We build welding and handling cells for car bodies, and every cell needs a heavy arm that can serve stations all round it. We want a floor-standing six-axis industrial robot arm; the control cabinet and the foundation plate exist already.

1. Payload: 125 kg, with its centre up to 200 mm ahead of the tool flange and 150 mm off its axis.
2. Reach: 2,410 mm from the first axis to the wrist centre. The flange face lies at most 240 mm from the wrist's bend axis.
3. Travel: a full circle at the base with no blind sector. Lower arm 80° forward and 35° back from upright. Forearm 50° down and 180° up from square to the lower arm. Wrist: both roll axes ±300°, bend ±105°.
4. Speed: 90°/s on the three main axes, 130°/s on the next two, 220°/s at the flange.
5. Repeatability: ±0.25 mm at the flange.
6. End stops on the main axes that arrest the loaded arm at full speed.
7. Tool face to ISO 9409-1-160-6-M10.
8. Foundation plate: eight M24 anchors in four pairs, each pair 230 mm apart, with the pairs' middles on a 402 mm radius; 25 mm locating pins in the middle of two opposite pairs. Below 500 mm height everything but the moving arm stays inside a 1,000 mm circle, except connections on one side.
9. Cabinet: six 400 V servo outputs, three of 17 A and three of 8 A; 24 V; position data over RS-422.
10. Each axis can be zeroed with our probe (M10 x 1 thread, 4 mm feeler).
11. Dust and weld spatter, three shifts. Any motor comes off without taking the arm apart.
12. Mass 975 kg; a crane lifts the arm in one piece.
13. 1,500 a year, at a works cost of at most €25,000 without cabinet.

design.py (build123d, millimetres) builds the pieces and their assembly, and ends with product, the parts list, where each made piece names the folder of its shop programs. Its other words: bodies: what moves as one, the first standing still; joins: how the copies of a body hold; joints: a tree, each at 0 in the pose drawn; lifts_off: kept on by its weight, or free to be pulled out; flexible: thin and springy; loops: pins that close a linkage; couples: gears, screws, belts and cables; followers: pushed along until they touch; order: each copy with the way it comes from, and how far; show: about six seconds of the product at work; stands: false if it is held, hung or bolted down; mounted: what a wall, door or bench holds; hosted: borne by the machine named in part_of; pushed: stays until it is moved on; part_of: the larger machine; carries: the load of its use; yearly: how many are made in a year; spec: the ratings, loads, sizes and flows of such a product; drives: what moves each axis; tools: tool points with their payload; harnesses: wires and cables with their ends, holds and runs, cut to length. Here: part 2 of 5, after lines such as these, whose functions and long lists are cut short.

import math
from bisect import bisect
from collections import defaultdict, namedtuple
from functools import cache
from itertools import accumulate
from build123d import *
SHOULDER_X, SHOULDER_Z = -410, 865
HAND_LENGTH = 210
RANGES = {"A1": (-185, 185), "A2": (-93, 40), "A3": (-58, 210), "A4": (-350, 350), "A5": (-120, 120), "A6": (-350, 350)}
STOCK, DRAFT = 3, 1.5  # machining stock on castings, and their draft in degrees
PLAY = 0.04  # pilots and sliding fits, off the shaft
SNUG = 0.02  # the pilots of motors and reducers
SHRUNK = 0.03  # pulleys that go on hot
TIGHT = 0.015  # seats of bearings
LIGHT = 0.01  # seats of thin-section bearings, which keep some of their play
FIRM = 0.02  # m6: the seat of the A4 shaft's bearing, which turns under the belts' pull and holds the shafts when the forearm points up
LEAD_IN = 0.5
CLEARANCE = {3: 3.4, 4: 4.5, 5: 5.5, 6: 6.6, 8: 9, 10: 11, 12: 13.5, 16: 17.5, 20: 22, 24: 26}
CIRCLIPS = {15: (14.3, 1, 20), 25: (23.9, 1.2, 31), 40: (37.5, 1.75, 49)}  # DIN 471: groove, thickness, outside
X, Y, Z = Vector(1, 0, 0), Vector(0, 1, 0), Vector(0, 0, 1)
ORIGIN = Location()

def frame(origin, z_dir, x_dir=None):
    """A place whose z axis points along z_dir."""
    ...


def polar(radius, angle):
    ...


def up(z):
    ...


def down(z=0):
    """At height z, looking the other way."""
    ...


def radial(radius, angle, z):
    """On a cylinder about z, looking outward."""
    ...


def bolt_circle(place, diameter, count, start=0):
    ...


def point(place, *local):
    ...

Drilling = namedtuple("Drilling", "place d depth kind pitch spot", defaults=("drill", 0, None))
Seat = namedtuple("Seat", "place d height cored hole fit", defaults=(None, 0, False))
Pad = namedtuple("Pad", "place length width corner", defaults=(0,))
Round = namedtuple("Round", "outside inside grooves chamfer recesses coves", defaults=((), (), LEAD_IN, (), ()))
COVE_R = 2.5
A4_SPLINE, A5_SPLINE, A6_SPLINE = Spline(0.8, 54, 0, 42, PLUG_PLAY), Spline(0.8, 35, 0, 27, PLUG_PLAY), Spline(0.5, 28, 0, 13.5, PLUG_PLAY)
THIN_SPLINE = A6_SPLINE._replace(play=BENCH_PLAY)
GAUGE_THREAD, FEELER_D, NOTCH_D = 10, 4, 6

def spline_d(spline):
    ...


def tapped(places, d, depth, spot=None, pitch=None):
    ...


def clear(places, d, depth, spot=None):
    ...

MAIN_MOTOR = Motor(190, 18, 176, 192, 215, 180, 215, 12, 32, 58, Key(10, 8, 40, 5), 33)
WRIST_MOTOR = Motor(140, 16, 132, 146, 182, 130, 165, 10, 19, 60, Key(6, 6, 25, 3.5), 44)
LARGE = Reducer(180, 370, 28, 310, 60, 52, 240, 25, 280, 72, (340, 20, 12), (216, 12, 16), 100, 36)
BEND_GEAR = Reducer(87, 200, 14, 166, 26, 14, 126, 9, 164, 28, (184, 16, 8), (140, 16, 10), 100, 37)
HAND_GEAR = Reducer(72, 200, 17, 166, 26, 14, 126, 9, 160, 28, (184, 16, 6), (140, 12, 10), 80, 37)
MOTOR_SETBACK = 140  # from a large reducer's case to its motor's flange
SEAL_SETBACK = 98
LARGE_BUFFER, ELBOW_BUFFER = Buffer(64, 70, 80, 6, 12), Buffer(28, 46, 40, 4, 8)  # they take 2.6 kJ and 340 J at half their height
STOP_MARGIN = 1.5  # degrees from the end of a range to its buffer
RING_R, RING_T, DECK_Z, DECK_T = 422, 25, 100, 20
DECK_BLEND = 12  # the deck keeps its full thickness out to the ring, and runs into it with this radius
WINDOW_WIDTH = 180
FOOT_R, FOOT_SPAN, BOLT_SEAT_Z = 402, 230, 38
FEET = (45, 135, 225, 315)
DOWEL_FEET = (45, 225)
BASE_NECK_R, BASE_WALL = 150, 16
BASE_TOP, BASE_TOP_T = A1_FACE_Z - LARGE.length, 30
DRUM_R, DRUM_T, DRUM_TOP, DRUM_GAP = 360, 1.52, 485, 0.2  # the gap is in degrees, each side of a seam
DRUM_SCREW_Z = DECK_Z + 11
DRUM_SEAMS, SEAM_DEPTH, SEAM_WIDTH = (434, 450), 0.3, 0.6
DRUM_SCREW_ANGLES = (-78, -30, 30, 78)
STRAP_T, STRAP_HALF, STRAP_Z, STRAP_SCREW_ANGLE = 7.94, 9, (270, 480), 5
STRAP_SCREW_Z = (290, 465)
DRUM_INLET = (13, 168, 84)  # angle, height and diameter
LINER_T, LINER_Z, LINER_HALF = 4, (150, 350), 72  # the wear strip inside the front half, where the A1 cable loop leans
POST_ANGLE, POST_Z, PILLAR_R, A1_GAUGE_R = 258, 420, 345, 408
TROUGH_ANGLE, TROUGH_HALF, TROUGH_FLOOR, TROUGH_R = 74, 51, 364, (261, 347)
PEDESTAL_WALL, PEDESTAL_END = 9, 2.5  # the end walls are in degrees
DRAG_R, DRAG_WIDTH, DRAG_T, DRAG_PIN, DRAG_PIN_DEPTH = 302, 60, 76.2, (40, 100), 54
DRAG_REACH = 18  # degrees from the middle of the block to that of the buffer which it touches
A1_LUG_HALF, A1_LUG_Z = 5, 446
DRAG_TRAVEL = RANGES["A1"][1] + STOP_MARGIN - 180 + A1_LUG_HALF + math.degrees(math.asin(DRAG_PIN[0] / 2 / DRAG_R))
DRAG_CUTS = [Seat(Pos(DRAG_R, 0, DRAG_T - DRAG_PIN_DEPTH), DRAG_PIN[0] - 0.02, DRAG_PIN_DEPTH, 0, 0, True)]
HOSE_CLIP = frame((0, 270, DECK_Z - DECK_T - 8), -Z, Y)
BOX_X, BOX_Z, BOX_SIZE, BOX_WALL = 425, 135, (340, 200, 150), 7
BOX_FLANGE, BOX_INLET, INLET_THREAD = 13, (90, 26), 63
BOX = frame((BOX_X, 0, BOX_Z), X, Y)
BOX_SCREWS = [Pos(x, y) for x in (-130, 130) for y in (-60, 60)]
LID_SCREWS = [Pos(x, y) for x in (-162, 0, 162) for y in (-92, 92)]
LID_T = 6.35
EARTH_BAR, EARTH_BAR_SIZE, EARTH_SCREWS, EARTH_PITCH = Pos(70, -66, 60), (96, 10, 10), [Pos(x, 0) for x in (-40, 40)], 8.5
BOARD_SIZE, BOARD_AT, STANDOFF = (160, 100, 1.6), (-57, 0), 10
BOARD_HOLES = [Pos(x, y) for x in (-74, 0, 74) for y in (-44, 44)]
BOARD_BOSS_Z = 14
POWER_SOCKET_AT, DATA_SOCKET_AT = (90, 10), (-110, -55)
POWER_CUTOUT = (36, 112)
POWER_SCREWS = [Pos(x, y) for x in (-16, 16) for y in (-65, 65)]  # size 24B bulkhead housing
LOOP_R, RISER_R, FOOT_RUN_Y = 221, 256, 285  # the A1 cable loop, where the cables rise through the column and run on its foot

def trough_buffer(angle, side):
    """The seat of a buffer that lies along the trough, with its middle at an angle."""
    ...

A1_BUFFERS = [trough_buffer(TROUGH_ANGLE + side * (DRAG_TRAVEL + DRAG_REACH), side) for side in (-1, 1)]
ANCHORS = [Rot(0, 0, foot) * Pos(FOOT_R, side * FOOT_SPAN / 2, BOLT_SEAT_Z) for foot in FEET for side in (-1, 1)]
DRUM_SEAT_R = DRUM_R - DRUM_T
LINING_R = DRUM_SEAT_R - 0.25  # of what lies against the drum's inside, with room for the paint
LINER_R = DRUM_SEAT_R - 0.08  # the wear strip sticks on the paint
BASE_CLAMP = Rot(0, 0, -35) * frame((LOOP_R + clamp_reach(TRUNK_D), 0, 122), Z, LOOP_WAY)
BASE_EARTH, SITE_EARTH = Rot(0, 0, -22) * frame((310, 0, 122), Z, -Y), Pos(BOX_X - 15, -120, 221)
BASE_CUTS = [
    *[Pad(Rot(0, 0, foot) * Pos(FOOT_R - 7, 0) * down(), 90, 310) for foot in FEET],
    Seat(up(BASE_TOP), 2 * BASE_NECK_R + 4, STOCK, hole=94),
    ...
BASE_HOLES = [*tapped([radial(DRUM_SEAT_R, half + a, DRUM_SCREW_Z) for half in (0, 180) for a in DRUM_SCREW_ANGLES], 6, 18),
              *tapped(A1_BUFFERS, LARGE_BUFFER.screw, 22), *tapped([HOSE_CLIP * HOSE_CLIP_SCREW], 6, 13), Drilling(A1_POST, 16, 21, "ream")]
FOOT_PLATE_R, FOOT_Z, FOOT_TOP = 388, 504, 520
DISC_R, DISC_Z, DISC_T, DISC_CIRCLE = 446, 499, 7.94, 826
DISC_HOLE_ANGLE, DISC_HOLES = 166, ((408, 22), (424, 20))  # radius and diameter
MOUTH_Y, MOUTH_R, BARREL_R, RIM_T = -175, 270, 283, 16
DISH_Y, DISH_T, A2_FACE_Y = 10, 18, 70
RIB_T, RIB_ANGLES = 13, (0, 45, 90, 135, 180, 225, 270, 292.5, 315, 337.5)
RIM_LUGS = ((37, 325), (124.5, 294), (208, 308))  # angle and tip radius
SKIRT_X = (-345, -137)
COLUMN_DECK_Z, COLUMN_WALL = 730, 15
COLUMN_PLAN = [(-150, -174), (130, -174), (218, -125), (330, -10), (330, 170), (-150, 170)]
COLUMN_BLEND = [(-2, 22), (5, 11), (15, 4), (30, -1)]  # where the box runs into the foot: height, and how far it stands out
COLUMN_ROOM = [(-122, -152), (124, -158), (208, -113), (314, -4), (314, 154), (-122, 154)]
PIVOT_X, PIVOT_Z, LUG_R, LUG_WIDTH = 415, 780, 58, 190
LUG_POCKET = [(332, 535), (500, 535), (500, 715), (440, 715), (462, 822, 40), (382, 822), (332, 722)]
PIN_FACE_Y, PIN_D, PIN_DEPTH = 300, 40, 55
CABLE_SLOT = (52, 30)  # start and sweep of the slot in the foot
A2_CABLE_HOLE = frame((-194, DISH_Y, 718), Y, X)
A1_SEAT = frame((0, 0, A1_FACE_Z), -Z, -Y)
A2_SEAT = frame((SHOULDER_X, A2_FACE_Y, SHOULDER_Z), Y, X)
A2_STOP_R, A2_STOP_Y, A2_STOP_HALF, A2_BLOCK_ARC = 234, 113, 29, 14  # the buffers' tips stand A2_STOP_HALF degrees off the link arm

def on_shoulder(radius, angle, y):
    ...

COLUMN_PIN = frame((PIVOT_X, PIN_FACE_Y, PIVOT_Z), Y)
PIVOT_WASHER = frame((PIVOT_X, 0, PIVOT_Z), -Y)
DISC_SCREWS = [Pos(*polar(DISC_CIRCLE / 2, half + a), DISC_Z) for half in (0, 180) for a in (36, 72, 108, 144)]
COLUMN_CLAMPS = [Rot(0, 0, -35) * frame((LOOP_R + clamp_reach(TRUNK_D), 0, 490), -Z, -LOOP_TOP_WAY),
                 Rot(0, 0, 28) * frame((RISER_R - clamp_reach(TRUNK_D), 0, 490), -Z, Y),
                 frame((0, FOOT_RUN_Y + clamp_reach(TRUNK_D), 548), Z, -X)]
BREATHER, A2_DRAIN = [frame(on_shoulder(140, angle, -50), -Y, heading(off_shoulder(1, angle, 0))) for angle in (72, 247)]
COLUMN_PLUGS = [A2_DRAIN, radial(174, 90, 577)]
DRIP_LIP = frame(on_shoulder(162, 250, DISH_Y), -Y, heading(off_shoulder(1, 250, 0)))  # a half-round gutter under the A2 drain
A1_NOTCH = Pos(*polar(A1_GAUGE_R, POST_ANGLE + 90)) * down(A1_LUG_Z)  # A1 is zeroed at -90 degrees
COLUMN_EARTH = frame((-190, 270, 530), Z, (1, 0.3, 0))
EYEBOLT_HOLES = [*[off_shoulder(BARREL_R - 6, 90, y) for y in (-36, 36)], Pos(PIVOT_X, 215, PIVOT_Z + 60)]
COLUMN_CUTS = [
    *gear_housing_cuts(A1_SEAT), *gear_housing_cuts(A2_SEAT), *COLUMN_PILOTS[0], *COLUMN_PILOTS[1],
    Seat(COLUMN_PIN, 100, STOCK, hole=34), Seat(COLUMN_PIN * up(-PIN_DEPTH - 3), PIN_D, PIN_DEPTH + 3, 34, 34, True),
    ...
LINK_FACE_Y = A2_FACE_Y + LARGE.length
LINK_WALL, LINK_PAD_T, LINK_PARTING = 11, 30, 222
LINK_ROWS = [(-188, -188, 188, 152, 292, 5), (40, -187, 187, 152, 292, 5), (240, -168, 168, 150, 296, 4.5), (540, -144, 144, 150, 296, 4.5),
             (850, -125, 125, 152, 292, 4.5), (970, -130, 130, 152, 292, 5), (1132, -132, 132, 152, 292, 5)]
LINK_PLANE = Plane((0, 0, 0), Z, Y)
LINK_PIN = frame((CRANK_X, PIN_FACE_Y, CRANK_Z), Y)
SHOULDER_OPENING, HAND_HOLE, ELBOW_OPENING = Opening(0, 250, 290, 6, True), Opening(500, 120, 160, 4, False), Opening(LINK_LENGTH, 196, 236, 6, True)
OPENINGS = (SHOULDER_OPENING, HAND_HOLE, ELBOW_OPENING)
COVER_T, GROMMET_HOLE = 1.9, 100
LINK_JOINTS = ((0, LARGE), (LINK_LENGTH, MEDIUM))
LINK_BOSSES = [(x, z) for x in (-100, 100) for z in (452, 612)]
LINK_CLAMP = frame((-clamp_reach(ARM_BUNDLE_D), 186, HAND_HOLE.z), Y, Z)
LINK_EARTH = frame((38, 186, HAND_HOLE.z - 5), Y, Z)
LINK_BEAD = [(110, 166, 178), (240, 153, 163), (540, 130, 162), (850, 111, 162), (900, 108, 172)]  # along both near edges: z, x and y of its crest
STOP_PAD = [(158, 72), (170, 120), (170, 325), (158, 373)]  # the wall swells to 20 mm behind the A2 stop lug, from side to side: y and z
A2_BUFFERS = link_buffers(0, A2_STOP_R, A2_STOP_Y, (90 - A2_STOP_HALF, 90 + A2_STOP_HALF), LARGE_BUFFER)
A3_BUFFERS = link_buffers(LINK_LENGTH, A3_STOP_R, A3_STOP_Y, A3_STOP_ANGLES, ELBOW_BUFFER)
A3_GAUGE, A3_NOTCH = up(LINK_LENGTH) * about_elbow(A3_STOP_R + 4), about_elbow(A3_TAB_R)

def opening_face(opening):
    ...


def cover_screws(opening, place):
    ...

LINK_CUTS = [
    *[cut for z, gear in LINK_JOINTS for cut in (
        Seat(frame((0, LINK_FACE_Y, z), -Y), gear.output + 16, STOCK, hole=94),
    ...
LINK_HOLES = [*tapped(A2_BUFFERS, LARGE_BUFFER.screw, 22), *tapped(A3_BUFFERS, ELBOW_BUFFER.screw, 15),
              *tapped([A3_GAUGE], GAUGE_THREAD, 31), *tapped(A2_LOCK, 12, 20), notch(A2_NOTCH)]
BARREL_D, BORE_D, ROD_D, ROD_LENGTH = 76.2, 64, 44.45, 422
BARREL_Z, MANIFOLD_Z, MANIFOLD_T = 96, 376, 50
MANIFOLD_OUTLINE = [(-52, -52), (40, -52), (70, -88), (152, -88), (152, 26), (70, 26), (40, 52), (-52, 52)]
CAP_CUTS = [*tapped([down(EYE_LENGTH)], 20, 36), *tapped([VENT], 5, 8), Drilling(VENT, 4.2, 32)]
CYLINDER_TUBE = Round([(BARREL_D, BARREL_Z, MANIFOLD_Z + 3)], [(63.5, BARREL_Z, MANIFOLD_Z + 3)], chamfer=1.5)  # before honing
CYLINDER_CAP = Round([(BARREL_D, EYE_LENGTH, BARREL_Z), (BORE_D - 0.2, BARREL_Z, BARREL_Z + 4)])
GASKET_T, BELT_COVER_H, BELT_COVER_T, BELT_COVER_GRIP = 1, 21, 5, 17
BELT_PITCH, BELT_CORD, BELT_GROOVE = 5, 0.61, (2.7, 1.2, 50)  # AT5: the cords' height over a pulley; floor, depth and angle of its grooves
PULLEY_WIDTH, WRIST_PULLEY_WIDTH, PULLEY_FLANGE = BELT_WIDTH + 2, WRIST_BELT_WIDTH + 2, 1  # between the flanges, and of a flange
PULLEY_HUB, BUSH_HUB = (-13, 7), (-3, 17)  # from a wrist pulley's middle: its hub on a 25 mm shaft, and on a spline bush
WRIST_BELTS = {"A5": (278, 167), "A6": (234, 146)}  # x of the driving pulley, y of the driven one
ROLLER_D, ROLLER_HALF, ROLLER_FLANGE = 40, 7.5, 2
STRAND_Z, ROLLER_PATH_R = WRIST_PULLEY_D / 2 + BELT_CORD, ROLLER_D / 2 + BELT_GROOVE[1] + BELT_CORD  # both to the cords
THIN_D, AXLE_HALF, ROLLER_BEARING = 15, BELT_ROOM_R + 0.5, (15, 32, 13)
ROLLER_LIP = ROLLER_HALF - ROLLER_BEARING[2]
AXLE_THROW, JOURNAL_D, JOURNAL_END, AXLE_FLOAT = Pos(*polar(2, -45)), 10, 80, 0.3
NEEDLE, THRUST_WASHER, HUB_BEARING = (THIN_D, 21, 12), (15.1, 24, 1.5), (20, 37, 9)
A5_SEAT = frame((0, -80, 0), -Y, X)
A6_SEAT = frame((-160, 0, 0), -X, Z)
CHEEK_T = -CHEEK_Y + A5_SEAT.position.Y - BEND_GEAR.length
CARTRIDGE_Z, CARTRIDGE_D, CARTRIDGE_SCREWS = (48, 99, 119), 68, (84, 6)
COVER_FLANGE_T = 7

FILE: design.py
ROUND_COVER = Round([(92, -CHEEK_T - 4, -CHEEK_T - 2.6), (BEND_GEAR.pilot - PLAY, -CHEEK_T - 2.6, 0), (170, 0, COVER_FLANGE_T), (116, COVER_FLANGE_T, 14)],
                    [(80, -CHEEK_T - 4, 2), (0, 2, 13), (40, 13, 14)])
COVER_FLAT = Pad(Pos(0, -60, COVER_FLANGE_T), 64, 12)  # on the rim of its boss
ROUND_COVER_BOLTS = bolt_circle(up(COVER_FLANGE_T), *BEND_GEAR.output_bolts[:2], 11.25)
ROUND_COVER_CUTS = [*clear(ROUND_COVER_BOLTS, 10, COVER_FLANGE_T + 0.5), *tapped([Pos(0, -73, COVER_FLANGE_T)], 6, 9.5)]  # and a jacking hole
FLANGE_T = HAND_LENGTH + A6_SEAT.position.X - HAND_GEAR.length
# ISO 9409-1-160-6-M10, with its centring recess of 100 H7
TOOL_FLANGE = Round([(200, 0, FLANGE_T)], [(HAND_GEAR.pilot, 0, 6), (0, 6, FLANGE_T - 8), (100, FLANGE_T - 8, FLANGE_T)], (), 1)
FLANGE_BOLTS = bolt_circle(up(FLANGE_T - 12), *HAND_GEAR.output_bolts[:2], 15)
FLANGE_CUTS = [*clear(FLANGE_BOLTS, 10, FLANGE_T - 11.5, (17.5, 12)), *tapped(bolt_circle(up(FLANGE_T), 160, 6), 10, FLANGE_T + 3),
               Drilling(Pos(*polar(80, 30), FLANGE_T), 10, 12, "ream")]
GAUGE_TOP = 21
GAUGE_CARTRIDGE = Round([(GAUGE_THREAD, -12, 0), (20, 0, 9), (16, 9, GAUGE_TOP)], (), [(7.7, -2.5, 0)])
GAUGE_CUTS = [*tapped([up(GAUGE_TOP)], 10, 9.5, pitch=1), Drilling(down(-12), FEELER_D, 23, "ream"),  # the probe's thread, and the guide of its feeler
              Drilling(radial(10, 0, 4.5), 4, 4)]  # for a hook spanner
MITRE_MODULE, MITRE_TEETH, MITRE_FACE, MITRE_SPIRAL, MITRE_Z = 2.5, 24, 12, 35, (22, 48)
MITRE_LEAD = math.pi * (math.sqrt(2) * MITRE_MODULE * MITRE_TEETH - MITRE_FACE) / math.tan(math.radians(MITRE_SPIRAL))


def clip_grooves(d, *places):
    """Circlip grooves; each place is the lower face of its clip."""
    root, thickness, _ = CIRCLIPS[d]
    return [(root, z - 0.05, z + thickness + 0.05) for z in places]


def spline_relief(spline, z0, z1):
    """The groove that the hob runs out in."""
    return round(spline_d(spline) - 4.8 * spline.module, 1), z0, z1


def nut_relief(z):
    """The run-out of a lock nut's thread, which begins under what the nut bears on."""
    return SHAFT_NUT[0] - 2.3, z - 1, z + 1.5


# Shafts, with z measured from the wrist centre: their circlips, the middles of their keys, and their splines
# A lock nut preloads the two angular contact bearings of each mitre gear, which stand back to back.
SHAFT_NUT, GEAR_CLIP, GEAR_KEY = (25, 38, 9), 20.8, 35
PINION_HUB = [WRIST_BELTS["A6"][1] + z for z in PULLEY_HUB]
PULLEY_SPACER = Round([(31.75, CARTRIDGE_Z[2], PINION_HUB[0])], [(25.1, CARTRIDGE_Z[2], PINION_HUB[0])], (), 0.3)
A6_GEAR_END, A6_GEAR_KEY = (20, 129, 158), 143.5
A6_GEAR_SHAFT = Round([(25 + TIGHT, 18, CARTRIDGE_Z[2]), (SHAFT_NUT[0], CARTRIDGE_Z[2], A6_GEAR_END[1]), (A6_GEAR_END[0] - SNUG, *A6_GEAR_END[1:])], (),
                      [*clip_grooves(25, GEAR_CLIP), nut_relief(CARTRIDGE_Z[2])])
# The pulley of a thin shaft runs on a bearing of its own, on the nose of the hollow shaft round it: the thin shafts carry torque alone.
BUSH_POCKET, BUSH_SPLINE = (BUSH_HUB[0], BUSH_HUB[0] + HUB_BEARING[2]), (7, 21)
BUSH_D, RELIEF, CLIP_END, END_FLOAT = 50, 12, 3.5, 0.3
SPLINE_BUSH = Round([(BUSH_D + SHRUNK, *BUSH_HUB), (BUSH_D + 3, BUSH_HUB[1], BUSH_SPLINE[1])],
                    [(HUB_BEARING[1] - LIGHT, *BUSH_POCKET), (32, BUSH_POCKET[1], BUSH_SPLINE[0]), (THIN_SPLINE.bore, *BUSH_SPLINE)], (), 0.3)
BEVEL_NOSE, INPUT_NOSE = [WRIST_BELTS["A5"][1] + z for z in BUSH_POCKET], [WRIST_BELTS["A6"][0] - z for z in BUSH_POCKET[::-1]]
BEVEL_SHAFT = Round([(25 + TIGHT, 14, PINION_HUB[1]), (SHAFT_NUT[0], PINION_HUB[1], BEVEL_NOSE[0]), (HUB_BEARING[0] + LIGHT, *BEVEL_NOSE)],
                    [(21, 14, 18), (THIN_D + 1, 18, BEVEL_NOSE[1])], [*clip_grooves(25, GEAR_CLIP), nut_relief(PINION_HUB[1])])
ECCENTRIC_END = 19.9
CROSS_CLIPS = (A5_SEAT.position.Y - ECCENTRIC_END - END_FLOAT, WRIST_BELTS["A5"][1] + BUSH_SPLINE[1] + END_FLOAT)
CROSS_NECKS = (-82, WRIST_BELTS["A5"][1] + BUSH_SPLINE[0])
CROSS_ENDS = (CROSS_CLIPS[0] - CLIP_END, CROSS_CLIPS[1] + CLIP_END)
CROSS_SPLINES = [(THIN_SPLINE, CROSS_ENDS[0], CROSS_NECKS[0] + COVE_R), (THIN_SPLINE, CROSS_NECKS[1] - COVE_R, CROSS_ENDS[1])]
A6_CLIPS, A6_NECKS = (WRIST_BELTS["A6"][0] - BUSH_SPLINE[1] - END_FLOAT, 521.6), (WRIST_BELTS["A6"][0] - BUSH_SPLINE[0], 537)
A6_INPUT_ENDS = (A6_CLIPS[0] - CLIP_END, 556)
A6_INPUT_SPLINES = [(THIN_SPLINE, A6_INPUT_ENDS[0], A6_NECKS[0] + COVE_R), (A6_SPLINE, A6_NECKS[1] - COVE_R, A6_INPUT_ENDS[1])]


def thin_shaft(ends, clips, necks):
    """It floats between two circlips; the hob runs out in a round-bottomed relief behind each spline."""
    return Round([(THIN_D, *ends)], (), clip_grooves(THIN_D, clips[0] - CIRCLIPS[THIN_D][1], clips[1]), 1,
                 coves=[spline_relief(THIN_SPLINE, z, z + RELIEF) for z in (necks[0], necks[1] - RELIEF)])


CROSS_SHAFT, A6_INPUT = thin_shaft(CROSS_ENDS, CROSS_CLIPS, CROSS_NECKS), thin_shaft(A6_INPUT_ENDS, A6_CLIPS, A6_NECKS)
A5_INPUT_CLIP, A5_INPUT_KEY, A5_INPUT_SPLINES = WRIST_BELTS["A5"][0] - PULLEY_HUB[1] - CIRCLIPS[25][1], 281.5, [(A5_SPLINE, 503, 520)]
A5_INPUT = Round([(HUB_BEARING[0] + LIGHT, *INPUT_NOSE), (25 + TIGHT, INPUT_NOSE[1], 303), (31.75, 303, 475), (30, 475, 493), (spline_d(A5_SPLINE), 493, 520)],
                 [(THIN_D + 1, INPUT_NOSE[0], 507.5), (NEEDLE[1], 507.5, 520)], [*clip_grooves(25, A5_INPUT_CLIP), spline_relief(A5_SPLINE, 493, 503)])
AXLE_CLIPS = [z for side in (-1, 1) for low, high in [sorted(side * (STRAND_Z + face) for face in (ROLLER_LIP, ROLLER_HALF))] for z in (low - CIRCLIPS[THIN_D][1], high)]
ROLLER_AXLE = Round([(THIN_D, -JOURNAL_END, JOURNAL_END)], (), clip_grooves(THIN_D, *AXLE_CLIPS))
AXLE_SHOULDERS, AXLE_CUTS = ((ORIGIN, AXLE_HALF), (down(), AXLE_HALF - AXLE_FLOAT)), tapped([AXLE_THROW * up(JOURNAL_END)], 6, 16)
ROLLER = Round([(ROLLER_D + 2 * ROLLER_FLANGE, -ROLLER_HALF, ROLLER_HALF)], [(28, -ROLLER_HALF, ROLLER_LIP), (ROLLER_BEARING[1] - TIGHT, ROLLER_LIP, ROLLER_HALF)],
               [(ROLLER_D, 1 - ROLLER_HALF, ROLLER_HALF - 1)], 0.3)
A4_INPUT_SPLINE, A4_SEAL_Z = (471, 492), 36
# A drive shaft is a tube (outside, wall, from, to) with a splined sleeve welded over its front end and a hub over its rear end.
Tube = namedtuple("Tube", "d wall start end")
A4_TUBE, A5_TUBE, A6_TUBE = Tube(50.8, 2.8, 520, 1126), Tube(31.75, 2.1, 549, 1150), Tube(19.05, 2.4, 583, 1170)
SOCKET_L, SOCKET_PLAY, SLEEVE_TEETH = 10, 0.15, 23


def sleeve(tube, spline, outside, start):
    """A plain land keeps the weld 35 mm from the teeth."""
    teeth, end = start + SLEEVE_TEETH, tube.start + SOCKET_L
    return Round([(outside, start, end)], [(spline.bore, start, teeth), (spline_d(spline) + 0.5, teeth, tube.start), (tube.d + SOCKET_PLAY, tube.start, end)], chamfer=1)


def rear_socket(tube):
    return tube.d + SOCKET_PLAY, tube.end - SOCKET_L, tube.end


A4_SLEEVE, A5_SLEEVE, A6_SLEEVE = sleeve(A4_TUBE, A4_SPLINE, 56, 472), sleeve(A5_TUBE, A5_SPLINE, 37, 501), sleeve(A6_TUBE, A6_SPLINE, 24, 535)
REAR_BELT_Z, RIM_BORE = {"A4": 1172, "A5": 1198}, 75  # the rim that is shrunk on closes the A4 hub on its bearing by 0.015
A4_HUB = Round([(56, 1116, 1144), (60 + FIRM, 1144, 1154), (65, 1154, 1158), (78, 1158, 1160), (RIM_BORE + SHRUNK, 1160, 1184)],
               [rear_socket(A4_TUBE), (46, 1126, 1168), (57, 1168, 1172), (62 - LIGHT, 1172, 1184)])
A5_HUB = Round([(37, 1140, 1172), (40 + TIGHT, 1172, 1184), (45, 1184, 1186), (RIM_BORE + SHRUNK, 1186, 1210), (80, 1210, 1212)],
               [rear_socket(A5_TUBE), (28, 1150, 1156), (33, 1156, 1212)])
A6_HUB = Round([(30, 1160, 1214), (40, 1214, 1227)], [rear_socket(A6_TUBE), (WRIST_MOTOR.shaft, 1170, 1227)])
A6_SET_SCREW = radial(WRIST_MOTOR.shaft / 2 + 10, 90, 1220.5)
A6_HUB_CUTS = tapped([A6_SET_SCREW * up(0.5)], 6, 13)


# ================================================================ features that many pieces share
def barrel(d, z0, z1, place=ORIGIN, mode=Mode.ADD, draft=0):
    """A cylinder from z0 to z1 along a place's axis; with draft it widens toward z0."""
    on = (Align.CENTER, Align.CENTER, Align.MIN)
    with Locations(place * up(z0)):
        if draft:
            Cone(d / 2 + (z1 - z0) * math.tan(math.radians(draft)), d / 2, z1 - z0, align=on, mode=mode)
        else:
            Cylinder(d / 2, z1 - z0, align=on, mode=mode)


def bore(d, z0, z1, place=ORIGIN):
    barrel(d, z0, z1, place, Mode.SUBTRACT)


def outline(corners, radius=0):
    """A polygon with rounded corners; a third number gives a corner its own radius."""
    with BuildSketch() as sketch:
        flat = [corner[:2] for corner in corners]
        clockwise = sum(a[0] * b[1] - a[1] * b[0] for a, b in zip(flat, flat[1:] + flat[:1])) < 0
        Polygon(*(flat[::-1] if clockwise else flat), align=None)
        for x, y, *own in corners:
            if size := own[0] if own else radius:
                fillet(sketch.vertices().sort_by_distance((x, y, 0))[0], size)
    return sketch.sketch


def rounded(length, width, radius):
    with BuildSketch() as sketch:
        RectangleRounded(length, width, radius) if radius else Rectangle(length, width)
    return sketch.sketch


def hexagon(flats):
    with BuildSketch() as sketch:
        RegularPolygon(flats / 2, 6, major_radius=False)
    return sketch.sketch


def slot(length, width):
    with BuildSketch() as sketch:
        SlotOverall(length, width)
    return sketch.sketch


def prism(sketch, z0, z1, place=ORIGIN, mode=Mode.ADD, edge=0):
    """A sketch extruded from z0 to z1 along a place's axis, its end edges rounded by edge."""
    with BuildPart() as block:
        extrude(up(z0) * sketch, z1 - z0, dir=Z)
        if edge:
            ends = block.edges().group_by(Axis.Z)
            fillet(ends[0] + ends[-1], edge)
    add(place * block.part, mode=mode)


def side_prism(sketch, y0, y1, mode=Mode.ADD, edge=0):
    """A side view (x, z) extruded from y0 to y1."""
    prism(sketch, -y1, -y0, Plane.XZ.location, mode, edge)


def spun(corners, place=ORIGIN, mode=Mode.ADD, radius=0, arc=360):
    """A section (r, z) revolved about a place's axis."""
    with BuildPart() as ring:
        revolve(Plane.XZ * outline(corners, radius), Axis.Z, arc)
    add(place * ring.part, mode=mode)


def lofted(sections, mode=Mode.ADD, ruled=False):
    add(Solid.make_loft([section.faces()[0].outer_wire() for section in sections], ruled), mode=mode)


def crowned(start, end, half, radius):
    """A rounded rectangle from start to end, whose ends lean back by the draft on both sides of the parting, y = 0."""
    lean = half * math.tan(math.radians(DRAFT))
    return outline([(start, 0), (start + lean, -half), (end - lean, -half), (end, 0), (end - lean, half), (start + lean, half)], radius)


def cross_section(x, half, z0, z1, radius):
    return Plane((x, 0, 0), Z, X) * crowned(z0, z1, half, radius)


def pilot_depth(hole):
    return hole.depth + 2 * hole.pitch


def machine(cuts):
    """Takes seats, pads and holes out of the piece."""
    def plug(place, d, z0, z1):
        return place * up(z0) * Solid.make_cylinder(d / 2, z1 - z0)

    for cut in cuts:
        if isinstance(cut, Seat):
            bore(cut.d, 0, cut.height, cut.place)
        elif isinstance(cut, Pad):
            prism(rounded(cut.length, cut.width, cut.corner), 0, STOCK, cut.place, Mode.SUBTRACT)
    for seat in [cut for cut in cuts if isinstance(cut, Seat) and cut.fit]:
        barrel(seat.d - 1, 0, LEAD_IN + 0.5, seat.place * down(seat.height), Mode.SUBTRACT, 45)
    holes = [cut for cut in cuts if isinstance(cut, Drilling)]
    for hole in [h for h in holes if h.kind == "notch"]:
        barrel(1, -0.5, (NOTCH_D - 1) / 2, hole.place * down(), Mode.SUBTRACT, 45)
    for tools in ([plug(h.place, h.spot[0], 0, h.spot[1]) for h in holes if h.spot],
                  [plug(h.place, h.d - h.pitch, -pilot_depth(h), 0) for h in holes if h.pitch],
                  [plug(h.place, h.d, -h.depth, 0.5) for h in holes if h.pitch],
                  [plug(h.place, h.d, -h.depth, 0.5) for h in holes if not h.pitch]):
        if tools:
            add(tools, mode=Mode.SUBTRACT)


def contour(steps, chamfer, way):
    """The (r, z) line of a row of steps with its free corners chamfered; way is 1 outside and -1 inside."""
    line = []
    for k, (d, z0, z1) in enumerate(steps):
        r = d / 2
        before = way * (d - steps[k - 1][0]) / 2 if k else math.inf
        after = way * (d - steps[k + 1][0]) / 2 if k + 1 < len(steps) else math.inf
        line += [(r - way * chamfer, z0), (r, z0 + chamfer)] if d and before > chamfer else [(r, z0)]
        line += [(r, z1 - chamfer), (r - way * chamfer, z1)] if d and after > chamfer else [(r, z1)]
    return line


def inner_steps(spec):
    """A round piece's bores, with diameter 0 where it is solid."""
    start, end, steps = spec.outside[0][1], spec.outside[-1][2], list(spec.inside)
    if not steps:
        return [(0, start, end)]
    return [(0, start, steps[0][1])] * (steps[0][1] > start) + steps + [(0, steps[-1][2], end)] * (steps[-1][2] < end)


def turned(spec):
    spun(contour(spec.outside, spec.chamfer, 1) + contour(inner_steps(spec), spec.chamfer, -1)[::-1])
    for d, z0, z1 in spec.grooves:
        spun([(d / 2, z0), (d, z0), (d, z1), (d / 2, z1)], mode=Mode.SUBTRACT)
    for d, z0, z1 in spec.coves:
        spun([(d / 2, z0, COVE_R), (d, z0), (d, z1), (d / 2, z1, COVE_R)], mode=Mode.SUBTRACT)
    for recess in spec.recesses:
        bore(*recess)


def key_seat(d, z, key):
    """Where a key lies in a shaft of diameter d."""
    return radial(d / 2 - key.sunk, 0, z)


def keyway(d, z, key):
    prism(slot(key.length, key.width), 0, key.height, key_seat(d, z, key), Mode.SUBTRACT)


def hub_keyway_depth(d, key):
    return d / 2 - key.sunk + key.height + 0.3


def hub_keyway(d, key, z0, z1):
    depth = hub_keyway_depth(d, key)
    prism(Pos(depth / 2, 0) * rounded(depth, key.width, 0), z0, z1, mode=Mode.SUBTRACT)


def tooth_half_angle(radius, module, teeth, shift=0, backlash=0):
    """Half the angle that an involute tooth of 20 degrees takes up at a radius."""
    pressure = math.radians(20)
    here = math.acos(min(1, module * teeth / 2 * math.cos(pressure) / radius))
    return (math.pi / 2 + 2 * shift * math.tan(pressure) - backlash / module) / teeth + math.tan(pressure) - pressure - math.tan(here) + here


def spline_flanks(spline, play=0, count=3):
    """Rows of points on the flanks, in their order round the shaft; they reach from the root to just beyond the tip."""
    module, teeth, shift = spline[:3]
    radii = [module * (teeth / 2 + shift - 1.25 + 2.45 * k / (count - 1)) for k in range(count)]
    return [[polar(r, 360 * k / teeth - way * math.degrees(tooth_half_angle(r, module, teeth, shift, play))) for r in radii[::way]]
            for k in range(teeth) for way in (1, -1)]


def spline_outline(spline, play=0):
    flanks = spline_flanks(spline, play)
    return Face(Wire([edge for flank, following in zip(flanks, flanks[1:] + flanks[:1])
                      for edge in (Edge.make_three_point_arc(*flank), Edge.make_line(flank[-1], following[0]))]))


def shaft_spline(spline, z0, z1):
    gaps = Face(Wire.make_circle(spline_d(spline)), [spline_outline(spline, spline.play).outer_wire()])
    prism(gaps, z0, z1, mode=Mode.SUBTRACT)


def hub_spline(spline, z0, z1):
    prism(spline_outline(spline), z0, z1, mode=Mode.SUBTRACT)


def toothed_rim(d, teeth, width, flanged=True):
    floor, depth, angle = BELT_GROOVE
    mouth = floor / 2 + (depth + 1) * math.tan(math.radians(angle / 2))
    gap = outline([(d / 2 - depth, -floor / 2), (d / 2 + 1, -mouth), (d / 2 + 1, mouth), (d / 2 - depth, floor / 2)])
    groove = Solid.extrude(up(-width / 2) * gap.face(), Z * width)
    barrel(d, -width / 2, width / 2)
    add([Rot(0, 0, 360 * (k + 0.5) / teeth) * groove for k in range(teeth)], mode=Mode.SUBTRACT)
    for end in (ORIGIN, down()) * flanged:
        barrel(round(d) + 6, width / 2, width / 2 + PULLEY_FLANGE, end)


def sector(r0, r1, z0, z1, start, end, place=ORIGIN, mode=Mode.ADD):
    """Part of a ring, between two angles."""
    spun([(r0, z0), (r1, z0), (r1, z1), (r0, z1)], place * Rot(0, 0, start), mode, arc=end - start)


def clamp_boss(place, height):
    barrel(26, -height, STOCK, place, draft=3)


# ================================================================ base
def stop_trough():
    """The trough of the dragged stop, with a post behind each buffer, on a closed pedestal that flares into the deck and takes 130 kN."""
    (inner, outer), middle = TROUGH_R, Rot(0, 0, TROUGH_ANGLE)
    guided = DRAG_TRAVEL + DRAG_REACH / 2
    flare = outline([(-10, DECK_Z - 5), (38, DECK_Z - 5), (38, DECK_Z + 23, 4), (7, DECK_Z + 23, 26), (-1, 230), (-10, 230)])
    with BuildPart() as trough:
        sector(inner, outer, DECK_Z - 5, BASE_TOP, -TROUGH_HALF, TROUGH_HALF, middle)
        for side in (-1, 1):
            prism(flare, *sorted((side * (inner + 1), side * (outer - 1))), middle * Rot(0, 0, side * TROUGH_HALF) * frame((0, 0, 0), X * side, Y * side))
        between = outline([tuple(point(seat, x, 0, 0))[:2] for seat, way in zip(A1_BUFFERS, (1, -1)) for x in (-80, 220)[::way]])
        prism(between, TROUGH_FLOOR, BASE_TOP + 10, mode=Mode.SUBTRACT)
        for seat, side in zip(A1_BUFFERS, (-1, 1)):  # a gusset on each side of a buffer's plate
            gusset = outline([(side * (z - DRAG_T / 2), reach) for z, reach in ((-2, -2), (-2, 30), (44, -2))])
            for x0, x1 in ((-41, -34), (34, 42)):
                prism(gusset, x0, x1, seat * Plane.YZ.location)
        for side, edge in zip((-1, 1), TROUGH_R):
            sector(*sorted((edge, DRAG_R + side * (DRAG_WIDTH / 2 + 1))), TROUGH_FLOOR, TROUGH_FLOOR + 26, -guided, guided, middle)
    return trough.part


def pedestal_room(floor=DECK_Z - DECK_T - 1):
    """Open through the deck"""
    (inner, outer), half = TROUGH_R, TROUGH_HALF - PEDESTAL_END
    with BuildPart() as room:
        spun([(inner + PEDESTAL_WALL, floor), (outer - PEDESTAL_WALL, floor), (outer - PEDESTAL_WALL, TROUGH_FLOOR - 22, 10), (inner + PEDESTAL_WALL, TROUGH_FLOOR - 22, 10)],
             Rot(0, 0, TROUGH_ANGLE - half), arc=2 * half)
    return room.part


@cache
def base_casting():
    inner, under = BASE_NECK_R - BASE_WALL, BASE_TOP - BASE_TOP_T
    with BuildPart() as casting:
        spun([(346, 3), (RING_R, 3), (RING_R, RING_T, 4), (346, RING_T)])
        with BuildPart() as wall:
            spun([(346, RING_T - 5), (RING_R - 0.5, RING_T - 5), (RING_R - 3, 84, 8), (380, DECK_Z, 8), (346, DECK_Z),
                  (346 - DECK_BLEND - 2, DECK_Z - DECK_T), (346, DECK_Z - DECK_T, DECK_BLEND)])
            for foot in FEET:
                prism(Pos(400, 0) * rounded(200, WINDOW_WIDTH, 0), 0, DECK_Z, Rot(0, 0, foot - 45), Mode.SUBTRACT)
                if foot in DOWEL_FEET:
                    pockets = [outline([(480, -175), (352, -150, 30), (378, 0, 300), (352, 150, 30), (480, 175)])]
                else:
                    pockets = [outline([(480, side * 175), (350, side * 150, 30), (372, side * 72, 25), (480, side * 55)]) for side in (-1, 1)]
                for pocket in pockets:
                    prism(pocket, 0, DECK_Z, Rot(0, 0, foot), Mode.SUBTRACT)
        for foot in FEET:
            prism(Pos(FOOT_R - 7, 0) * rounded(80, FOOT_SPAN + 70, 34), -STOCK, RING_T, Rot(0, 0, foot))
        for anchor in ANCHORS:
            barrel(49, RING_T - BOLT_SEAT_Z - 2, STOCK, anchor)
            barrel(60, RING_T - BOLT_SEAT_Z - 2, -1, anchor, draft=5)
        # deck with the drum's rim, and the neck that carries the A1 reducer
        spun([(47, BASE_TOP + STOCK), (BASE_NECK_R, BASE_TOP + STOCK), (BASE_NECK_R + 5, 160, 60), (215, DECK_Z, 40), (345, DECK_Z, 3), (345, DECK_Z + 22),
              (DRUM_SEAT_R - 0.1, DECK_Z + 22), (DRUM_SEAT_R - 0.1, DECK_Z - 3), (335, DECK_Z - DECK_T), (207, DECK_Z - DECK_T, 55), (inner + 5, 152, 75),
              (inner, under - STOCK, 6), (89, under - STOCK), (86, under), (47, under)])
        # wall for the connector box
        prism(Pos(0, -17) * rounded(304, 212, 12), -26, -4, BOX)
        prism(rounded(300, 172, 12), -5, STOCK, BOX)
        bore(88, -30, STOCK, BOX * Pos(*BOX_INLET))
        for at in (BASE_CLAMP, BASE_EARTH):
            clamp_boss(at, 28)
        add(stop_trough())
        add(pedestal_room(), mode=Mode.SUBTRACT)
        # pillar for the A1 gauge, and pad for the drain hose
        lofted([Rot(0, 0, POST_ANGLE) * Pos(PILLAR_R - side / 2, 0, z) * rounded(side, side, 4) for z, side in ((DECK_Z - 5, 44), (BASE_TOP, 32))], ruled=True)
        prism(Pos(0, -10) * rounded(26, 44, 6), -10, 0, HOSE_CLIP)
    return casting.part

def make_base_frame():
    with BuildPart() as base:
        add(base_casting())
        machine([*BASE_CUTS, *BASE_HOLES])
    return base.part


def drag_block_outline():
    """An arc whose ends lie flat on the buffers."""
    with BuildSketch() as sketch:
        Circle(DRAG_R + DRAG_WIDTH / 2)
        Circle(DRAG_R - DRAG_WIDTH / 2, mode=Mode.SUBTRACT)
        add(outline([tuple(point(trough_buffer(side * DRAG_REACH, side), x * side, 0, LARGE_BUFFER.height))[:2] for side in (-1, 1) for x in (-60, 60)]), mode=Mode.INTERSECT)
        fillet(sketch.vertices(), 4)
    return sketch.sketch


def make_drag_block():
    with BuildPart() as block:
        extrude(drag_block_outline(), DRAG_T)
        machine(DRAG_CUTS)
    return block.part


def drum_holes(rear):
    """Angle, height and diameter of the holes in a half of the drum."""
    seam = 90 - STRAP_SCREW_ANGLE
    return ([(a, DRUM_SCREW_Z, 7) for a in DRUM_SCREW_ANGLES] + [(side * seam, z, 7) for side in (-1, 1) for z in STRAP_SCREW_Z]
            + [DRUM_INLET] * rear)


POST_SLOT = (POST_ANGLE - 180, POST_Z, 28)  # open to the seam, so that the front half comes off past the gauge post


def drum_half(rear):
    with BuildPart() as half:
        spun([(DRUM_SEAT_R, DECK_Z), (DRUM_R, DECK_Z), (DRUM_R, DRUM_TOP), (DRUM_SEAT_R, DRUM_TOP)], Rot(0, 0, DRUM_GAP - 90), arc=180 - 2 * DRUM_GAP)
        for z in DRUM_SEAMS:
            sector(DRUM_R - SEAM_DEPTH, DRUM_R + 1, z - SEAM_WIDTH / 2, z + SEAM_WIDTH / 2, -90, 90, mode=Mode.SUBTRACT)
        for angle, z, d in drum_holes(rear):
            bore(d, -8, 1, radial(DRUM_R, angle, z))
        if not rear:
            angle, z, d = POST_SLOT
            prism(Pos(0, -60) * Rot(0, 0, 90) * slot(120 + d, d), -30, 1, radial(DRUM_R, angle, z), Mode.SUBTRACT)
    return half.part


def make_front_drum_half():
    return drum_half(rear=False)


def make_rear_drum_half():
    return drum_half(rear=True)


def make_wear_strip():
    with BuildPart() as strip:
        sector(LINER_R - LINER_T, LINER_R, *LINER_Z, -LINER_HALF, LINER_HALF)
    return strip.part


STRAP_CUTS = tapped([radial(LINING_R, side * STRAP_SCREW_ANGLE, z) for side in (-1, 1) for z in STRAP_SCREW_Z], 6, 10.5)


def make_drum_strap():
    inner = LINING_R - STRAP_T
    with BuildPart() as strap:
        spun([(inner, STRAP_Z[0]), (LINING_R, STRAP_Z[0]), (LINING_R, STRAP_Z[1]), (inner, STRAP_Z[1])], Rot(0, 0, -STRAP_HALF), arc=2 * STRAP_HALF)
        machine(STRAP_CUTS)
    return strap.part


BOARD_POSTS = [Pos(*BOARD_AT, BOARD_BOSS_Z) * at for at in BOARD_HOLES]
EARTH_POSTS = [EARTH_BAR * at for at in EARTH_SCREWS]
BOX_CUTS = [Pad(down(), BOX_SIZE[0] + 4, BOX_SIZE[1] + 4), *clear([at * down() for at in BOX_SCREWS], 8, BOX_WALL + 1),
            Pad(up(BOX_SIZE[2]), BOX_SIZE[0] + 4, BOX_SIZE[1] + 4), *tapped([at * up(BOX_SIZE[2]) for at in LID_SCREWS], 6, 16),
            *tapped([at * down(-BOARD_BOSS_Z) for at in BOARD_POSTS], 3, BOARD_BOSS_Z + 1.5),
            Seat(Pos(*BOX_INLET) * down(BOX_WALL + 1), INLET_THREAD + 0.5, BOX_WALL + 1, 56, 56)]
BOX_HOLES = tapped(EARTH_POSTS, 5, 12)


def box_loft(*rows):
    """Through rows of height and inset."""
    with BuildPart() as box:
        lofted([up(z) * rounded(BOX_SIZE[0] - 2 * inset, BOX_SIZE[1] - 2 * inset, 10) for z, inset in rows], ruled=True)
    return box.part


def box_outside():
    height = BOX_SIZE[2]
    return box_loft((-STOCK, BOX_FLANGE + 3.5), (height - 13, BOX_FLANGE), (height - 9, 0.4), (height + STOCK, 0))


@cache
def box_casting():
    inner = BOX_FLANGE + BOX_WALL
    with BuildPart() as box:
        add(box_outside())
        add(box_loft((BOX_WALL, inner + 6), (BOX_WALL + 3, inner + 3.5), (BOX_SIZE[2] + STOCK, inner)), mode=Mode.SUBTRACT)
        for at in BOARD_POSTS:
            barrel(10, -10, 0, at, draft=3)
        for at in EARTH_POSTS:
            prism(Pos(0, -5) * rounded(12, 22, 5), BOX_WALL - 2 - at.position.Z, 0, at)
        barrel(56, -BOX_WALL, STOCK, Pos(*BOX_INLET) * down(), Mode.SUBTRACT, 3)
    return box.part


def make_connector_box():
    with BuildPart() as box:
        add(box_casting())
        machine([*BOX_CUTS, *BOX_HOLES])
    return box.part


LID_CUTS = tapped([Pos(*POWER_SOCKET_AT, LID_T) * at for at in POWER_SCREWS], 4, LID_T + 2)


def lid_blank():
    with BuildSketch() as blank:
        RectangleRounded(*BOX_SIZE[:2], 10)
        with Locations(*LID_SCREWS):
            Circle(CLEARANCE[6] / 2, mode=Mode.SUBTRACT)
        with Locations(POWER_SOCKET_AT):
            RectangleRounded(*POWER_CUTOUT, 2, mode=Mode.SUBTRACT)
        with Locations(DATA_SOCKET_AT):
            Circle(10.2, mode=Mode.SUBTRACT)
    return blank.sketch


def make_box_lid():
    with BuildPart() as lid:
        extrude(lid_blank(), LID_T)
        machine(LID_CUTS)
    return lid.part


def lid_gasket_blank():
    length, width, _ = BOX_SIZE
    rim = 2 * (BOX_FLANGE + BOX_WALL)
    with BuildSketch() as blank:
        RectangleRounded(length, width, 10)
        RectangleRounded(length - rim, width - rim, 10, mode=Mode.SUBTRACT)
        with Locations(*LID_SCREWS):
            Circle(3.5, mode=Mode.SUBTRACT)
    return blank.sketch


def make_lid_gasket():
    with BuildPart() as gasket:
        extrude(lid_gasket_blank(), GASKET_T)
    return gasket.part


def make_resolver_board():
    with BuildPart() as board:
        with BuildSketch():
            Rectangle(*BOARD_SIZE[:2])
            with Locations(*BOARD_HOLES):
                Circle(1.6, mode=Mode.SUBTRACT)
        extrude(amount=BOARD_SIZE[2])
    return board.part


# ================================================================ column
def shoulder_outline(radius, inset):
    """The shoulder housing from the side: a circle that runs down into the foot."""
    left, right, floor = SKIRT_X[0] + inset / 2, SKIRT_X[1] - inset, FOOT_TOP - 4 + inset
    toward = math.degrees(math.atan2(floor - SHOULDER_Z, left - SHOULDER_X))
    touch = on_shoulder(radius, toward - math.degrees(math.acos(radius / math.hypot(left - SHOULDER_X, floor - SHOULDER_Z))), 0)
    with BuildSketch() as sketch:
        with BuildLine():
            ThreePointArc((SHOULDER_X + radius, SHOULDER_Z), (SHOULDER_X, SHOULDER_Z + radius), (touch.X, touch.Z))
            Polyline((touch.X, touch.Z), (left, floor), (right, floor), (SHOULDER_X + radius, SHOULDER_Z))
        make_face()
    return sketch.sketch


def dish_rib(reach):
    """A rib that rises from the hub to the rim, with a degree of draft on each side."""
    with BuildPart() as rib:
        extrude(outline([(80, -62), (122, -62), (reach, MOUTH_Y + 5), (480, MOUTH_Y + 5), (480, 30), (80, 30)]), RIB_T, both=True)
        for side in (-1, 1):
            split(bisect_by=Plane((0, MOUTH_Y, side * RIB_T / 2), z_dir=(0, *polar(1, side * 91))), keep=Keep.BOTTOM)
        fillet(rib.faces().sort_by(SortBy.AREA)[-2:].edges(), 5)
    return rib.part


def dish_pockets():
    """The pockets between the ribs of the shoulder housing."""
    with BuildPart() as pockets:
        lofted([Plane.XZ.offset(4 - MOUTH_Y) * shoulder_outline(MOUTH_R - RIM_T, RIM_T),
                Plane.XZ.offset(-DISH_Y) * shoulder_outline(MOUTH_R - RIM_T - 4, RIM_T + 4)], ruled=True)
        bore(190, 4 - MOTOR_SETBACK, 0, A2_SEAT)
        for angle in RIB_ANGLES:
            add(Pos(SHOULDER_X, 0, SHOULDER_Z) * Rot(0, -angle, 0) * dish_rib(258 if angle < 270 else 285), mode=Mode.SUBTRACT)
    return pockets.part


def gear_hub(seat):
    """The hub round a large reducer, with the square pad of its motor."""
    spun([(0, STOCK), (188, STOCK), (188, -47, 10), (174, -54, 10), (174, -92, 25), (118, -122), (0, -122)], seat)
    prism(rounded(198, 198, 24), -MOTOR_SETBACK - STOCK, -100, seat)


def gear_room():
    cored, pilot = LARGE.spigot / 2 - STOCK, MAIN_MOTOR.pilot / 2 - STOCK
    with BuildPart() as room:
        spun([(0, 12), (196, 12), (196, STOCK), (cored, STOCK), (cored, -22), (158, -23), (158, -78, 14), (110, -92), (28, -92), (28, -SEAL_SETBACK - 11),
              (pilot - 4, -SEAL_SETBACK - 11, 8), (pilot, -MOTOR_SETBACK + 8), (pilot, -MOTOR_SETBACK - 6), (0, -MOTOR_SETBACK - 6)])
    return room.part


def lug_outline():
    return outline([(300, FOOT_TOP - 10), (422, FOOT_TOP - 10), (PIVOT_X + LUG_R + 10, PIVOT_Z + LUG_R, LUG_R), (372, PIVOT_Z + LUG_R, 20), (300, 700)], 9)


@cache
def column_casting():
    axis = frame((SHOULDER_X, 0, SHOULDER_Z), Y, -Z)
    with BuildPart() as casting:
        # shoulder housing
        spun([(0, MOUTH_Y + 8), (MOUTH_R - 3, MOUTH_Y + 8), (BARREL_R - 3, -50, 300), (BARREL_R, A2_FACE_Y - 6, 10), (0, A2_FACE_Y - 6)], axis)
        side_prism(shoulder_outline(MOUTH_R, 0), MOUTH_Y, A2_FACE_Y - 10, edge=6)
        for angle, tip in RIM_LUGS:
            prism(outline([(262, -38), (tip, -22, 14), (tip, 22, 14), (262, 38)]), -58, -2, Pos(SHOULDER_X, 0, SHOULDER_Z) * Rot(90, 0, angle), edge=8)
        # box round the A1 motor, with its sloping side wall and the lug for the counterbalance
        prism(outline(COLUMN_PLAN, 40), FOOT_TOP - 12, COLUMN_DECK_Z, edge=7)
        lofted([up(FOOT_TOP + z) * offset(outline(COLUMN_PLAN, 40), out, mode=Mode.PRIVATE) for z, out in COLUMN_BLEND], ruled=True)
        side_prism(outline([(-160, 510), (70, 510), (70, COLUMN_DECK_Z - 8), (40, COLUMN_DECK_Z), (-160, 898)]), MOUTH_Y - 1, -153, edge=5)
        side_prism(lug_outline(), 1, LUG_WIDTH, edge=7)
        side_prism(outline([(60, 700), (400, 700), (400, PIVOT_Z + LUG_R - 2), (370, PIVOT_Z + LUG_R - 2), (60, 765)]), 150, 174, edge=5)
        barrel(74, -10, STOCK, PIVOT_WASHER)
        barrel(92, LUG_WIDTH - PIN_FACE_Y - 10, STOCK, COLUMN_PIN, draft=2)
        prism(outline(COLUMN_ROOM, 26), FOOT_TOP - 20, COLUMN_DECK_Z - COLUMN_WALL, mode=Mode.SUBTRACT, edge=6)
        prism(Pos(12, -2) * rounded(262, 296, 36), 600, COLUMN_DECK_Z + 5, mode=Mode.SUBTRACT)
        side_prism(Pos(-45, 670) * rounded(170, 220, 25), 110, 180, Mode.SUBTRACT)
        side_prism(outline(LUG_POCKET, 12), 19, LUG_WIDTH - 18, Mode.SUBTRACT, edge=6)
        barrel(62, -LUG_WIDTH + 5, -5, PIVOT_WASHER)
        for panel in ([(-126, 846), (8, 730), (-126, 570)], [(-122, 548), (14, 708), (44, 708), (44, 548)]):
            side_prism(outline(panel, 7), MOUTH_Y - 12, MOUTH_Y + 10, Mode.SUBTRACT, edge=4)
        side_prism(outline([(-24, 650), (18, 700), (36, 700), (36, 650)], 6), MOUTH_Y, -145, Mode.SUBTRACT)
        bore(34, -PIN_FACE_Y - STOCK, STOCK, COLUMN_PIN)
        # ribbed dish, and the recess behind it with the A2 stop blocks
        add(dish_pockets(), mode=Mode.SUBTRACT)
        side_prism(shoulder_outline(MOUTH_R - 10, RIM_T), DISH_Y + DISH_T, A2_FACE_Y + 20, Mode.SUBTRACT)
        bore(50, -1, DISH_T + 1, A2_CABLE_HOLE)
        for side, end in zip((-1, 1), RANGES["A2"]):
            face = 180 + end + side * (STOP_MARGIN + A2_STOP_HALF)
            sector(A2_STOP_R - 34, A2_STOP_R + 36, DISH_Y + 5, A2_STOP_Y + LARGE_BUFFER.width / 2, *sorted((face, face + side * A2_BLOCK_ARC)), axis)
        # foot, with the lip that carries the disc
        spun([(0, FOOT_Z), (368, FOOT_Z), (368, DISC_Z - 12), (424, DISC_Z - 9), (424, DISC_Z), (FOOT_PLATE_R, DISC_Z), (FOOT_PLATE_R, DISC_Z + 10),
              (FOOT_PLATE_R - 22, FOOT_TOP, 20), (245, FOOT_TOP, 60), (186, FOOT_TOP + 16), (0, FOOT_TOP + 16)])
        sector(400, 432, DISC_Z - 12, DISC_Z, -103, -77)
        bore(18, DISC_Z + DISC_T, FOOT_TOP, Pos(*polar(FOOT_PLATE_R - 6, DISC_HOLE_ANGLE + 180)))
        # lug for the dragged stop, and boss for the A1 notch
        behind = Rot(0, 0, TROUGH_ANGLE + 180)
        sector(DRAG_R - 50, 372, FOOT_Z - 14, FOOT_Z + 2, -12, 12, behind)
        sector(DRAG_R - 22, DRAG_R + 22, A1_LUG_Z, FOOT_Z, -A1_LUG_HALF, A1_LUG_HALF, behind)
        barrel(20, A1_LUG_Z - DISC_Z + 4, 0, A1_NOTCH, draft=3)
        with BuildSketch(Plane.XY.offset(FOOT_Z - 5)):
            SlotArc(Edge.make_circle(RISER_R + 4, start_angle=CABLE_SLOT[0], end_angle=sum(CABLE_SLOT)), 60)
        extrude(amount=40, mode=Mode.SUBTRACT)
        for seat in (A1_SEAT, A2_SEAT):
            gear_hub(seat)
        spun([(165, FOOT_TOP), (222, FOOT_TOP), (191, 556, 60), (172, 606), (165, 606)], Rot(0, 0, 232), arc=76)  # the hub swells through the side wall
        side_prism(Pos(SHOULDER_X, SHOULDER_Z + 254) * rounded(44, 36, 10), -58, 58, edge=4)  # under the eyebolts
        barrel(46, -38, STOCK, EYEBOLT_HOLES[2], draft=3)
        clamp_boss(COLUMN_EARTH, 14)
        for at in (BREATHER, *COLUMN_PLUGS):
            barrel(32, -30, 2, at)
        spun([(29, -2), (38, -2), (36.5, 82, 2.5), (30.5, 82, 2.5)], DRIP_LIP * Rot(0, 0, -100), arc=200)
        for seat in (A1_SEAT, A2_SEAT):
            add(seat * gear_room(), mode=Mode.SUBTRACT)
        for at in COLUMN_CLAMPS:
            clamp_boss(at, 29)
    return casting.part


def make_column():
    with BuildPart() as column:
        add(column_casting())
        machine(COLUMN_CUTS)
    return column.part


def disc_blank():
    with BuildSketch() as blank:
        Circle(DISC_R)
        Circle(FOOT_PLATE_R + 2, mode=Mode.SUBTRACT)
        Rectangle(2 * DISC_R, 1, mode=Mode.SUBTRACT)
        Rectangle(2 * DISC_R, DISC_R, align=(Align.CENTER, Align.MAX), mode=Mode.SUBTRACT)
        with Locations(*[at * up(-DISC_Z) for at in DISC_SCREWS]):
            Circle(4, mode=Mode.SUBTRACT)
        for radius, d in DISC_HOLES:
            with Locations(polar(radius, DISC_HOLE_ANGLE)):
                Circle(d / 2, mode=Mode.SUBTRACT)
    return blank.sketch


def make_disc_half():
    with BuildPart() as disc:
        extrude(disc_blank(), DISC_T)
    return disc.part


# ================================================================ link arm
def link_section(x, y0, y1, z0, z1, fullness):
    """A full oval across the link arm; both halves lean in from the parting by the draft."""
    half, edges = (y1 - y0) / 2, []
    for high in (z1 - LINK_PARTING, z0 - LINK_PARTING):
        lean = min(0.06 * abs(high), 0.6 * half)
        turns = [k * math.pi / 400 for k in range(401)]
        rise = [abs(math.sin(t)) ** (2 / fullness) if 0 < k < 400 else 0 for k, t in enumerate(turns)]
        fine = [Vector(x, (half - lean * r) * math.copysign(abs(math.cos(t)) ** (2 / fullness), math.cos(t)), LINK_PARTING + high * r) for t, r in zip(turns, rise)]
        run = [0, *accumulate((b - a).length for a, b in zip(fine, fine[1:]))]
        spots = [(bisect(run, s := run[-1] * k / 16) - 1, s) for k in range(1, 16)]
        points = [fine[0], *(fine[i] + (fine[i + 1] - fine[i]) * ((s - run[i]) / (run[i + 1] - run[i])) for i, s in spots), fine[-1]]
        ways = [Vector(0, -lean, way * high).normalized() * (run[-1] / 16) for way in (1, -1)]
        edges.append(Edge.make_spline(points, ways, parameters=list(range(17)), scale=False))
    return Wire(edges)


def even(rows, count=36):
    """Rows at even steps, on curves that pass through the given ones without overshoot."""
    steps = [math.hypot(b[0] - a[0], max(abs(v - u) for u, v in zip(a[1:5], b[1:5]))) for a, b in zip(rows, rows[1:])]
    rates = [[(v - u) / h for u, v in zip(a, b)] for a, b, h in zip(rows, rows[1:], steps)]
    slopes = [rates[0], *([2 * p * q / (p + q) if p * q > 0 else 0 for p, q in zip(a, b)] for a, b in zip(rates, rates[1:])), rates[-1]]
    out = []
    for i in range(count):
        s, k = i * sum(steps) / (count - 1), 0
        while k < len(steps) - 1 and s > steps[k]:
            s, k = s - steps[k], k + 1
        t, h = s / steps[k], steps[k]
        out.append([(1 + 2 * t) * (1 - t) ** 2 * a + t * (1 - t) ** 2 * h * p + t * t * (3 - 2 * t) * b + t * t * (t - 1) * h * q
                    for a, b, p, q in zip(rows[k], rows[k + 1], slopes[k], slopes[k + 1])])
    return out


def link_body(wall=0):
    """The link arm's skin, or with a wall the room inside it; both ends are round about their axes."""
    def end(row, way):
        x, _, radius, z0, z1, fullness = row
        for f in (0.12, 0.2, 0.3, 0.4, 0.5, 0.6, 0.7, 0.8, 0.87, 0.93, 0.97, 0.99, 1):
            thick = 1 - 1.3 * (1 - f) ** 4
            yield (x + way * (wall + radius * (1 - math.sqrt(1 - f * f))), -radius * f, radius * f,
                   LINK_PARTING + (z0 - LINK_PARTING) * thick, LINK_PARTING + (z1 - LINK_PARTING) * thick, fullness)

    rows = [(x, y0 + wall, y1 - wall, z0 + wall, z1 - wall, n) for x, y0, y1, z0, z1, n in LINK_ROWS]
    rows = [*end(rows[0], 1), *rows[1:-1], *list(end(rows[-1], -1))[::-1]]
    return Solid.make_loft([LINK_PLANE * link_section(*row) for row in even(rows)])


@cache
def link_outside():
    with BuildPart() as skin:
        add(link_body())
        for z, gear in LINK_JOINTS:
            barrel(gear.output + 8, -58, STOCK, frame((0, LINK_FACE_Y, z), -Y), draft=2)
        for opening in OPENINGS:
            barrel(opening.cover + 2, -52, STOCK, opening_face(opening), draft=2)
        spun([(0, STOCK), (44, STOCK), (47, LINK_PARTING - PIN_FACE_Y + 0.5), (40, -104, 10), (0, -104)], LINK_PIN)
        for x, z in LINK_BOSSES:
            barrel(38, -22, 0, frame((x, 149, z), -Y), draft=12)
        for side in (-1, 1):
            lofted([Pos(side * x, y, z) * outline([(-8, 24), (-3, 0, 3), (3, 0, 3), (8, 24)]) for z, x, y in LINK_BEAD], ruled=True)
    return skin.part


@cache
def link_stops():
    """The lugs that carry the buffers of A2 and A3."""
    with BuildPart() as lugs:
        for seats, buffer in ((A2_BUFFERS, LARGE_BUFFER), (A3_BUFFERS, ELBOW_BUFFER)):
            corners = [point(seat, 0, side * buffer.depth / 2, 0) for seat in seats for side in (-1, 1)]
            side_prism(outline([(corner.X, corner.Z) for corner in corners], 3), corners[0].Y - buffer.width / 2, LINK_FACE_Y + 17)
        prism(Pos(7, 0) * slot(40, 26), 0, 30, A3_GAUGE, Mode.SUBTRACT)
    return lugs.part


@cache
def link_room():
    """The cored room, which reaches out through the openings and the two pilot bores."""
    with BuildPart() as room:
        add(link_body(LINK_WALL))
        prism(outline(STOP_PAD), *LINK_ROWS[0][1:3], Plane.YZ.location, Mode.SUBTRACT)
        for z, gear in LINK_JOINTS:
            bore(gear.output - 22, 0, LINK_PAD_T + STOCK, frame((0, LINK_FACE_Y, z), Y))
        for opening in OPENINGS:
            bore(opening.cover - 2, -26, 0, opening_face(opening))
        bore(84, -150, 0, LINK_PIN)
        barrel(PIN_D - 2 * STOCK, -PIN_DEPTH - 3, STOCK, LINK_PIN)
        for at in (LINK_CLAMP, LINK_EARTH):
            bore(28, -40, STOCK, at)
        for opening in OPENINGS:
            barrel(opening.bore, -50, STOCK, opening_face(opening))
        for z, gear in LINK_JOINTS:
            spun([(0, -STOCK), (47, -STOCK), (47, 18), (gear.output_bolts[0] / 2 - 28, 20), (gear.output_bolts[0] / 2 - 16, 40), (0, 40)], frame((0, LINK_FACE_Y, z), Y))
    return room.part


def make_link_arm():
    with BuildPart() as link:
        add(link_outside())
        add(link_stops())
        add(link_room(), mode=Mode.SUBTRACT)
        machine([*LINK_CUTS, *LINK_HOLES])
    return link.part


def cover_blank(opening):
    with BuildSketch() as blank:
        Circle(opening.cover / 2)
        with Locations(*cover_screws(opening, ORIGIN)):
            Circle(CLEARANCE[6] / 2, mode=Mode.SUBTRACT)
        if opening.grommet:
            Circle(GROMMET_HOLE / 2, mode=Mode.SUBTRACT)
    return blank.sketch


def link_cover(opening):
    with BuildPart() as cover:
        extrude(cover_blank(opening), COVER_T)
    return cover.part


def make_shoulder_cover():
    return link_cover(SHOULDER_OPENING)


def make_hand_hole_cover():
    return link_cover(HAND_HOLE)


def make_elbow_cover():
    return link_cover(ELBOW_OPENING)


# ================================================================ counterbalance
def round_piece(spec, cuts=()):
    with BuildPart() as piece:
        turned(spec)
        machine(cuts)
    return piece.part


def make_cylinder_barrel():
    with BuildPart() as tube:
        turned(CYLINDER_TUBE)
        bore(BORE_D, BARREL_Z, MANIFOLD_Z + 3)
    return tube.part


def make_cylinder_cap():
    return round_piece(CYLINDER_CAP, CAP_CUTS)


def manifold_outline():
    return outline(MANIFOLD_OUTLINE, 12)
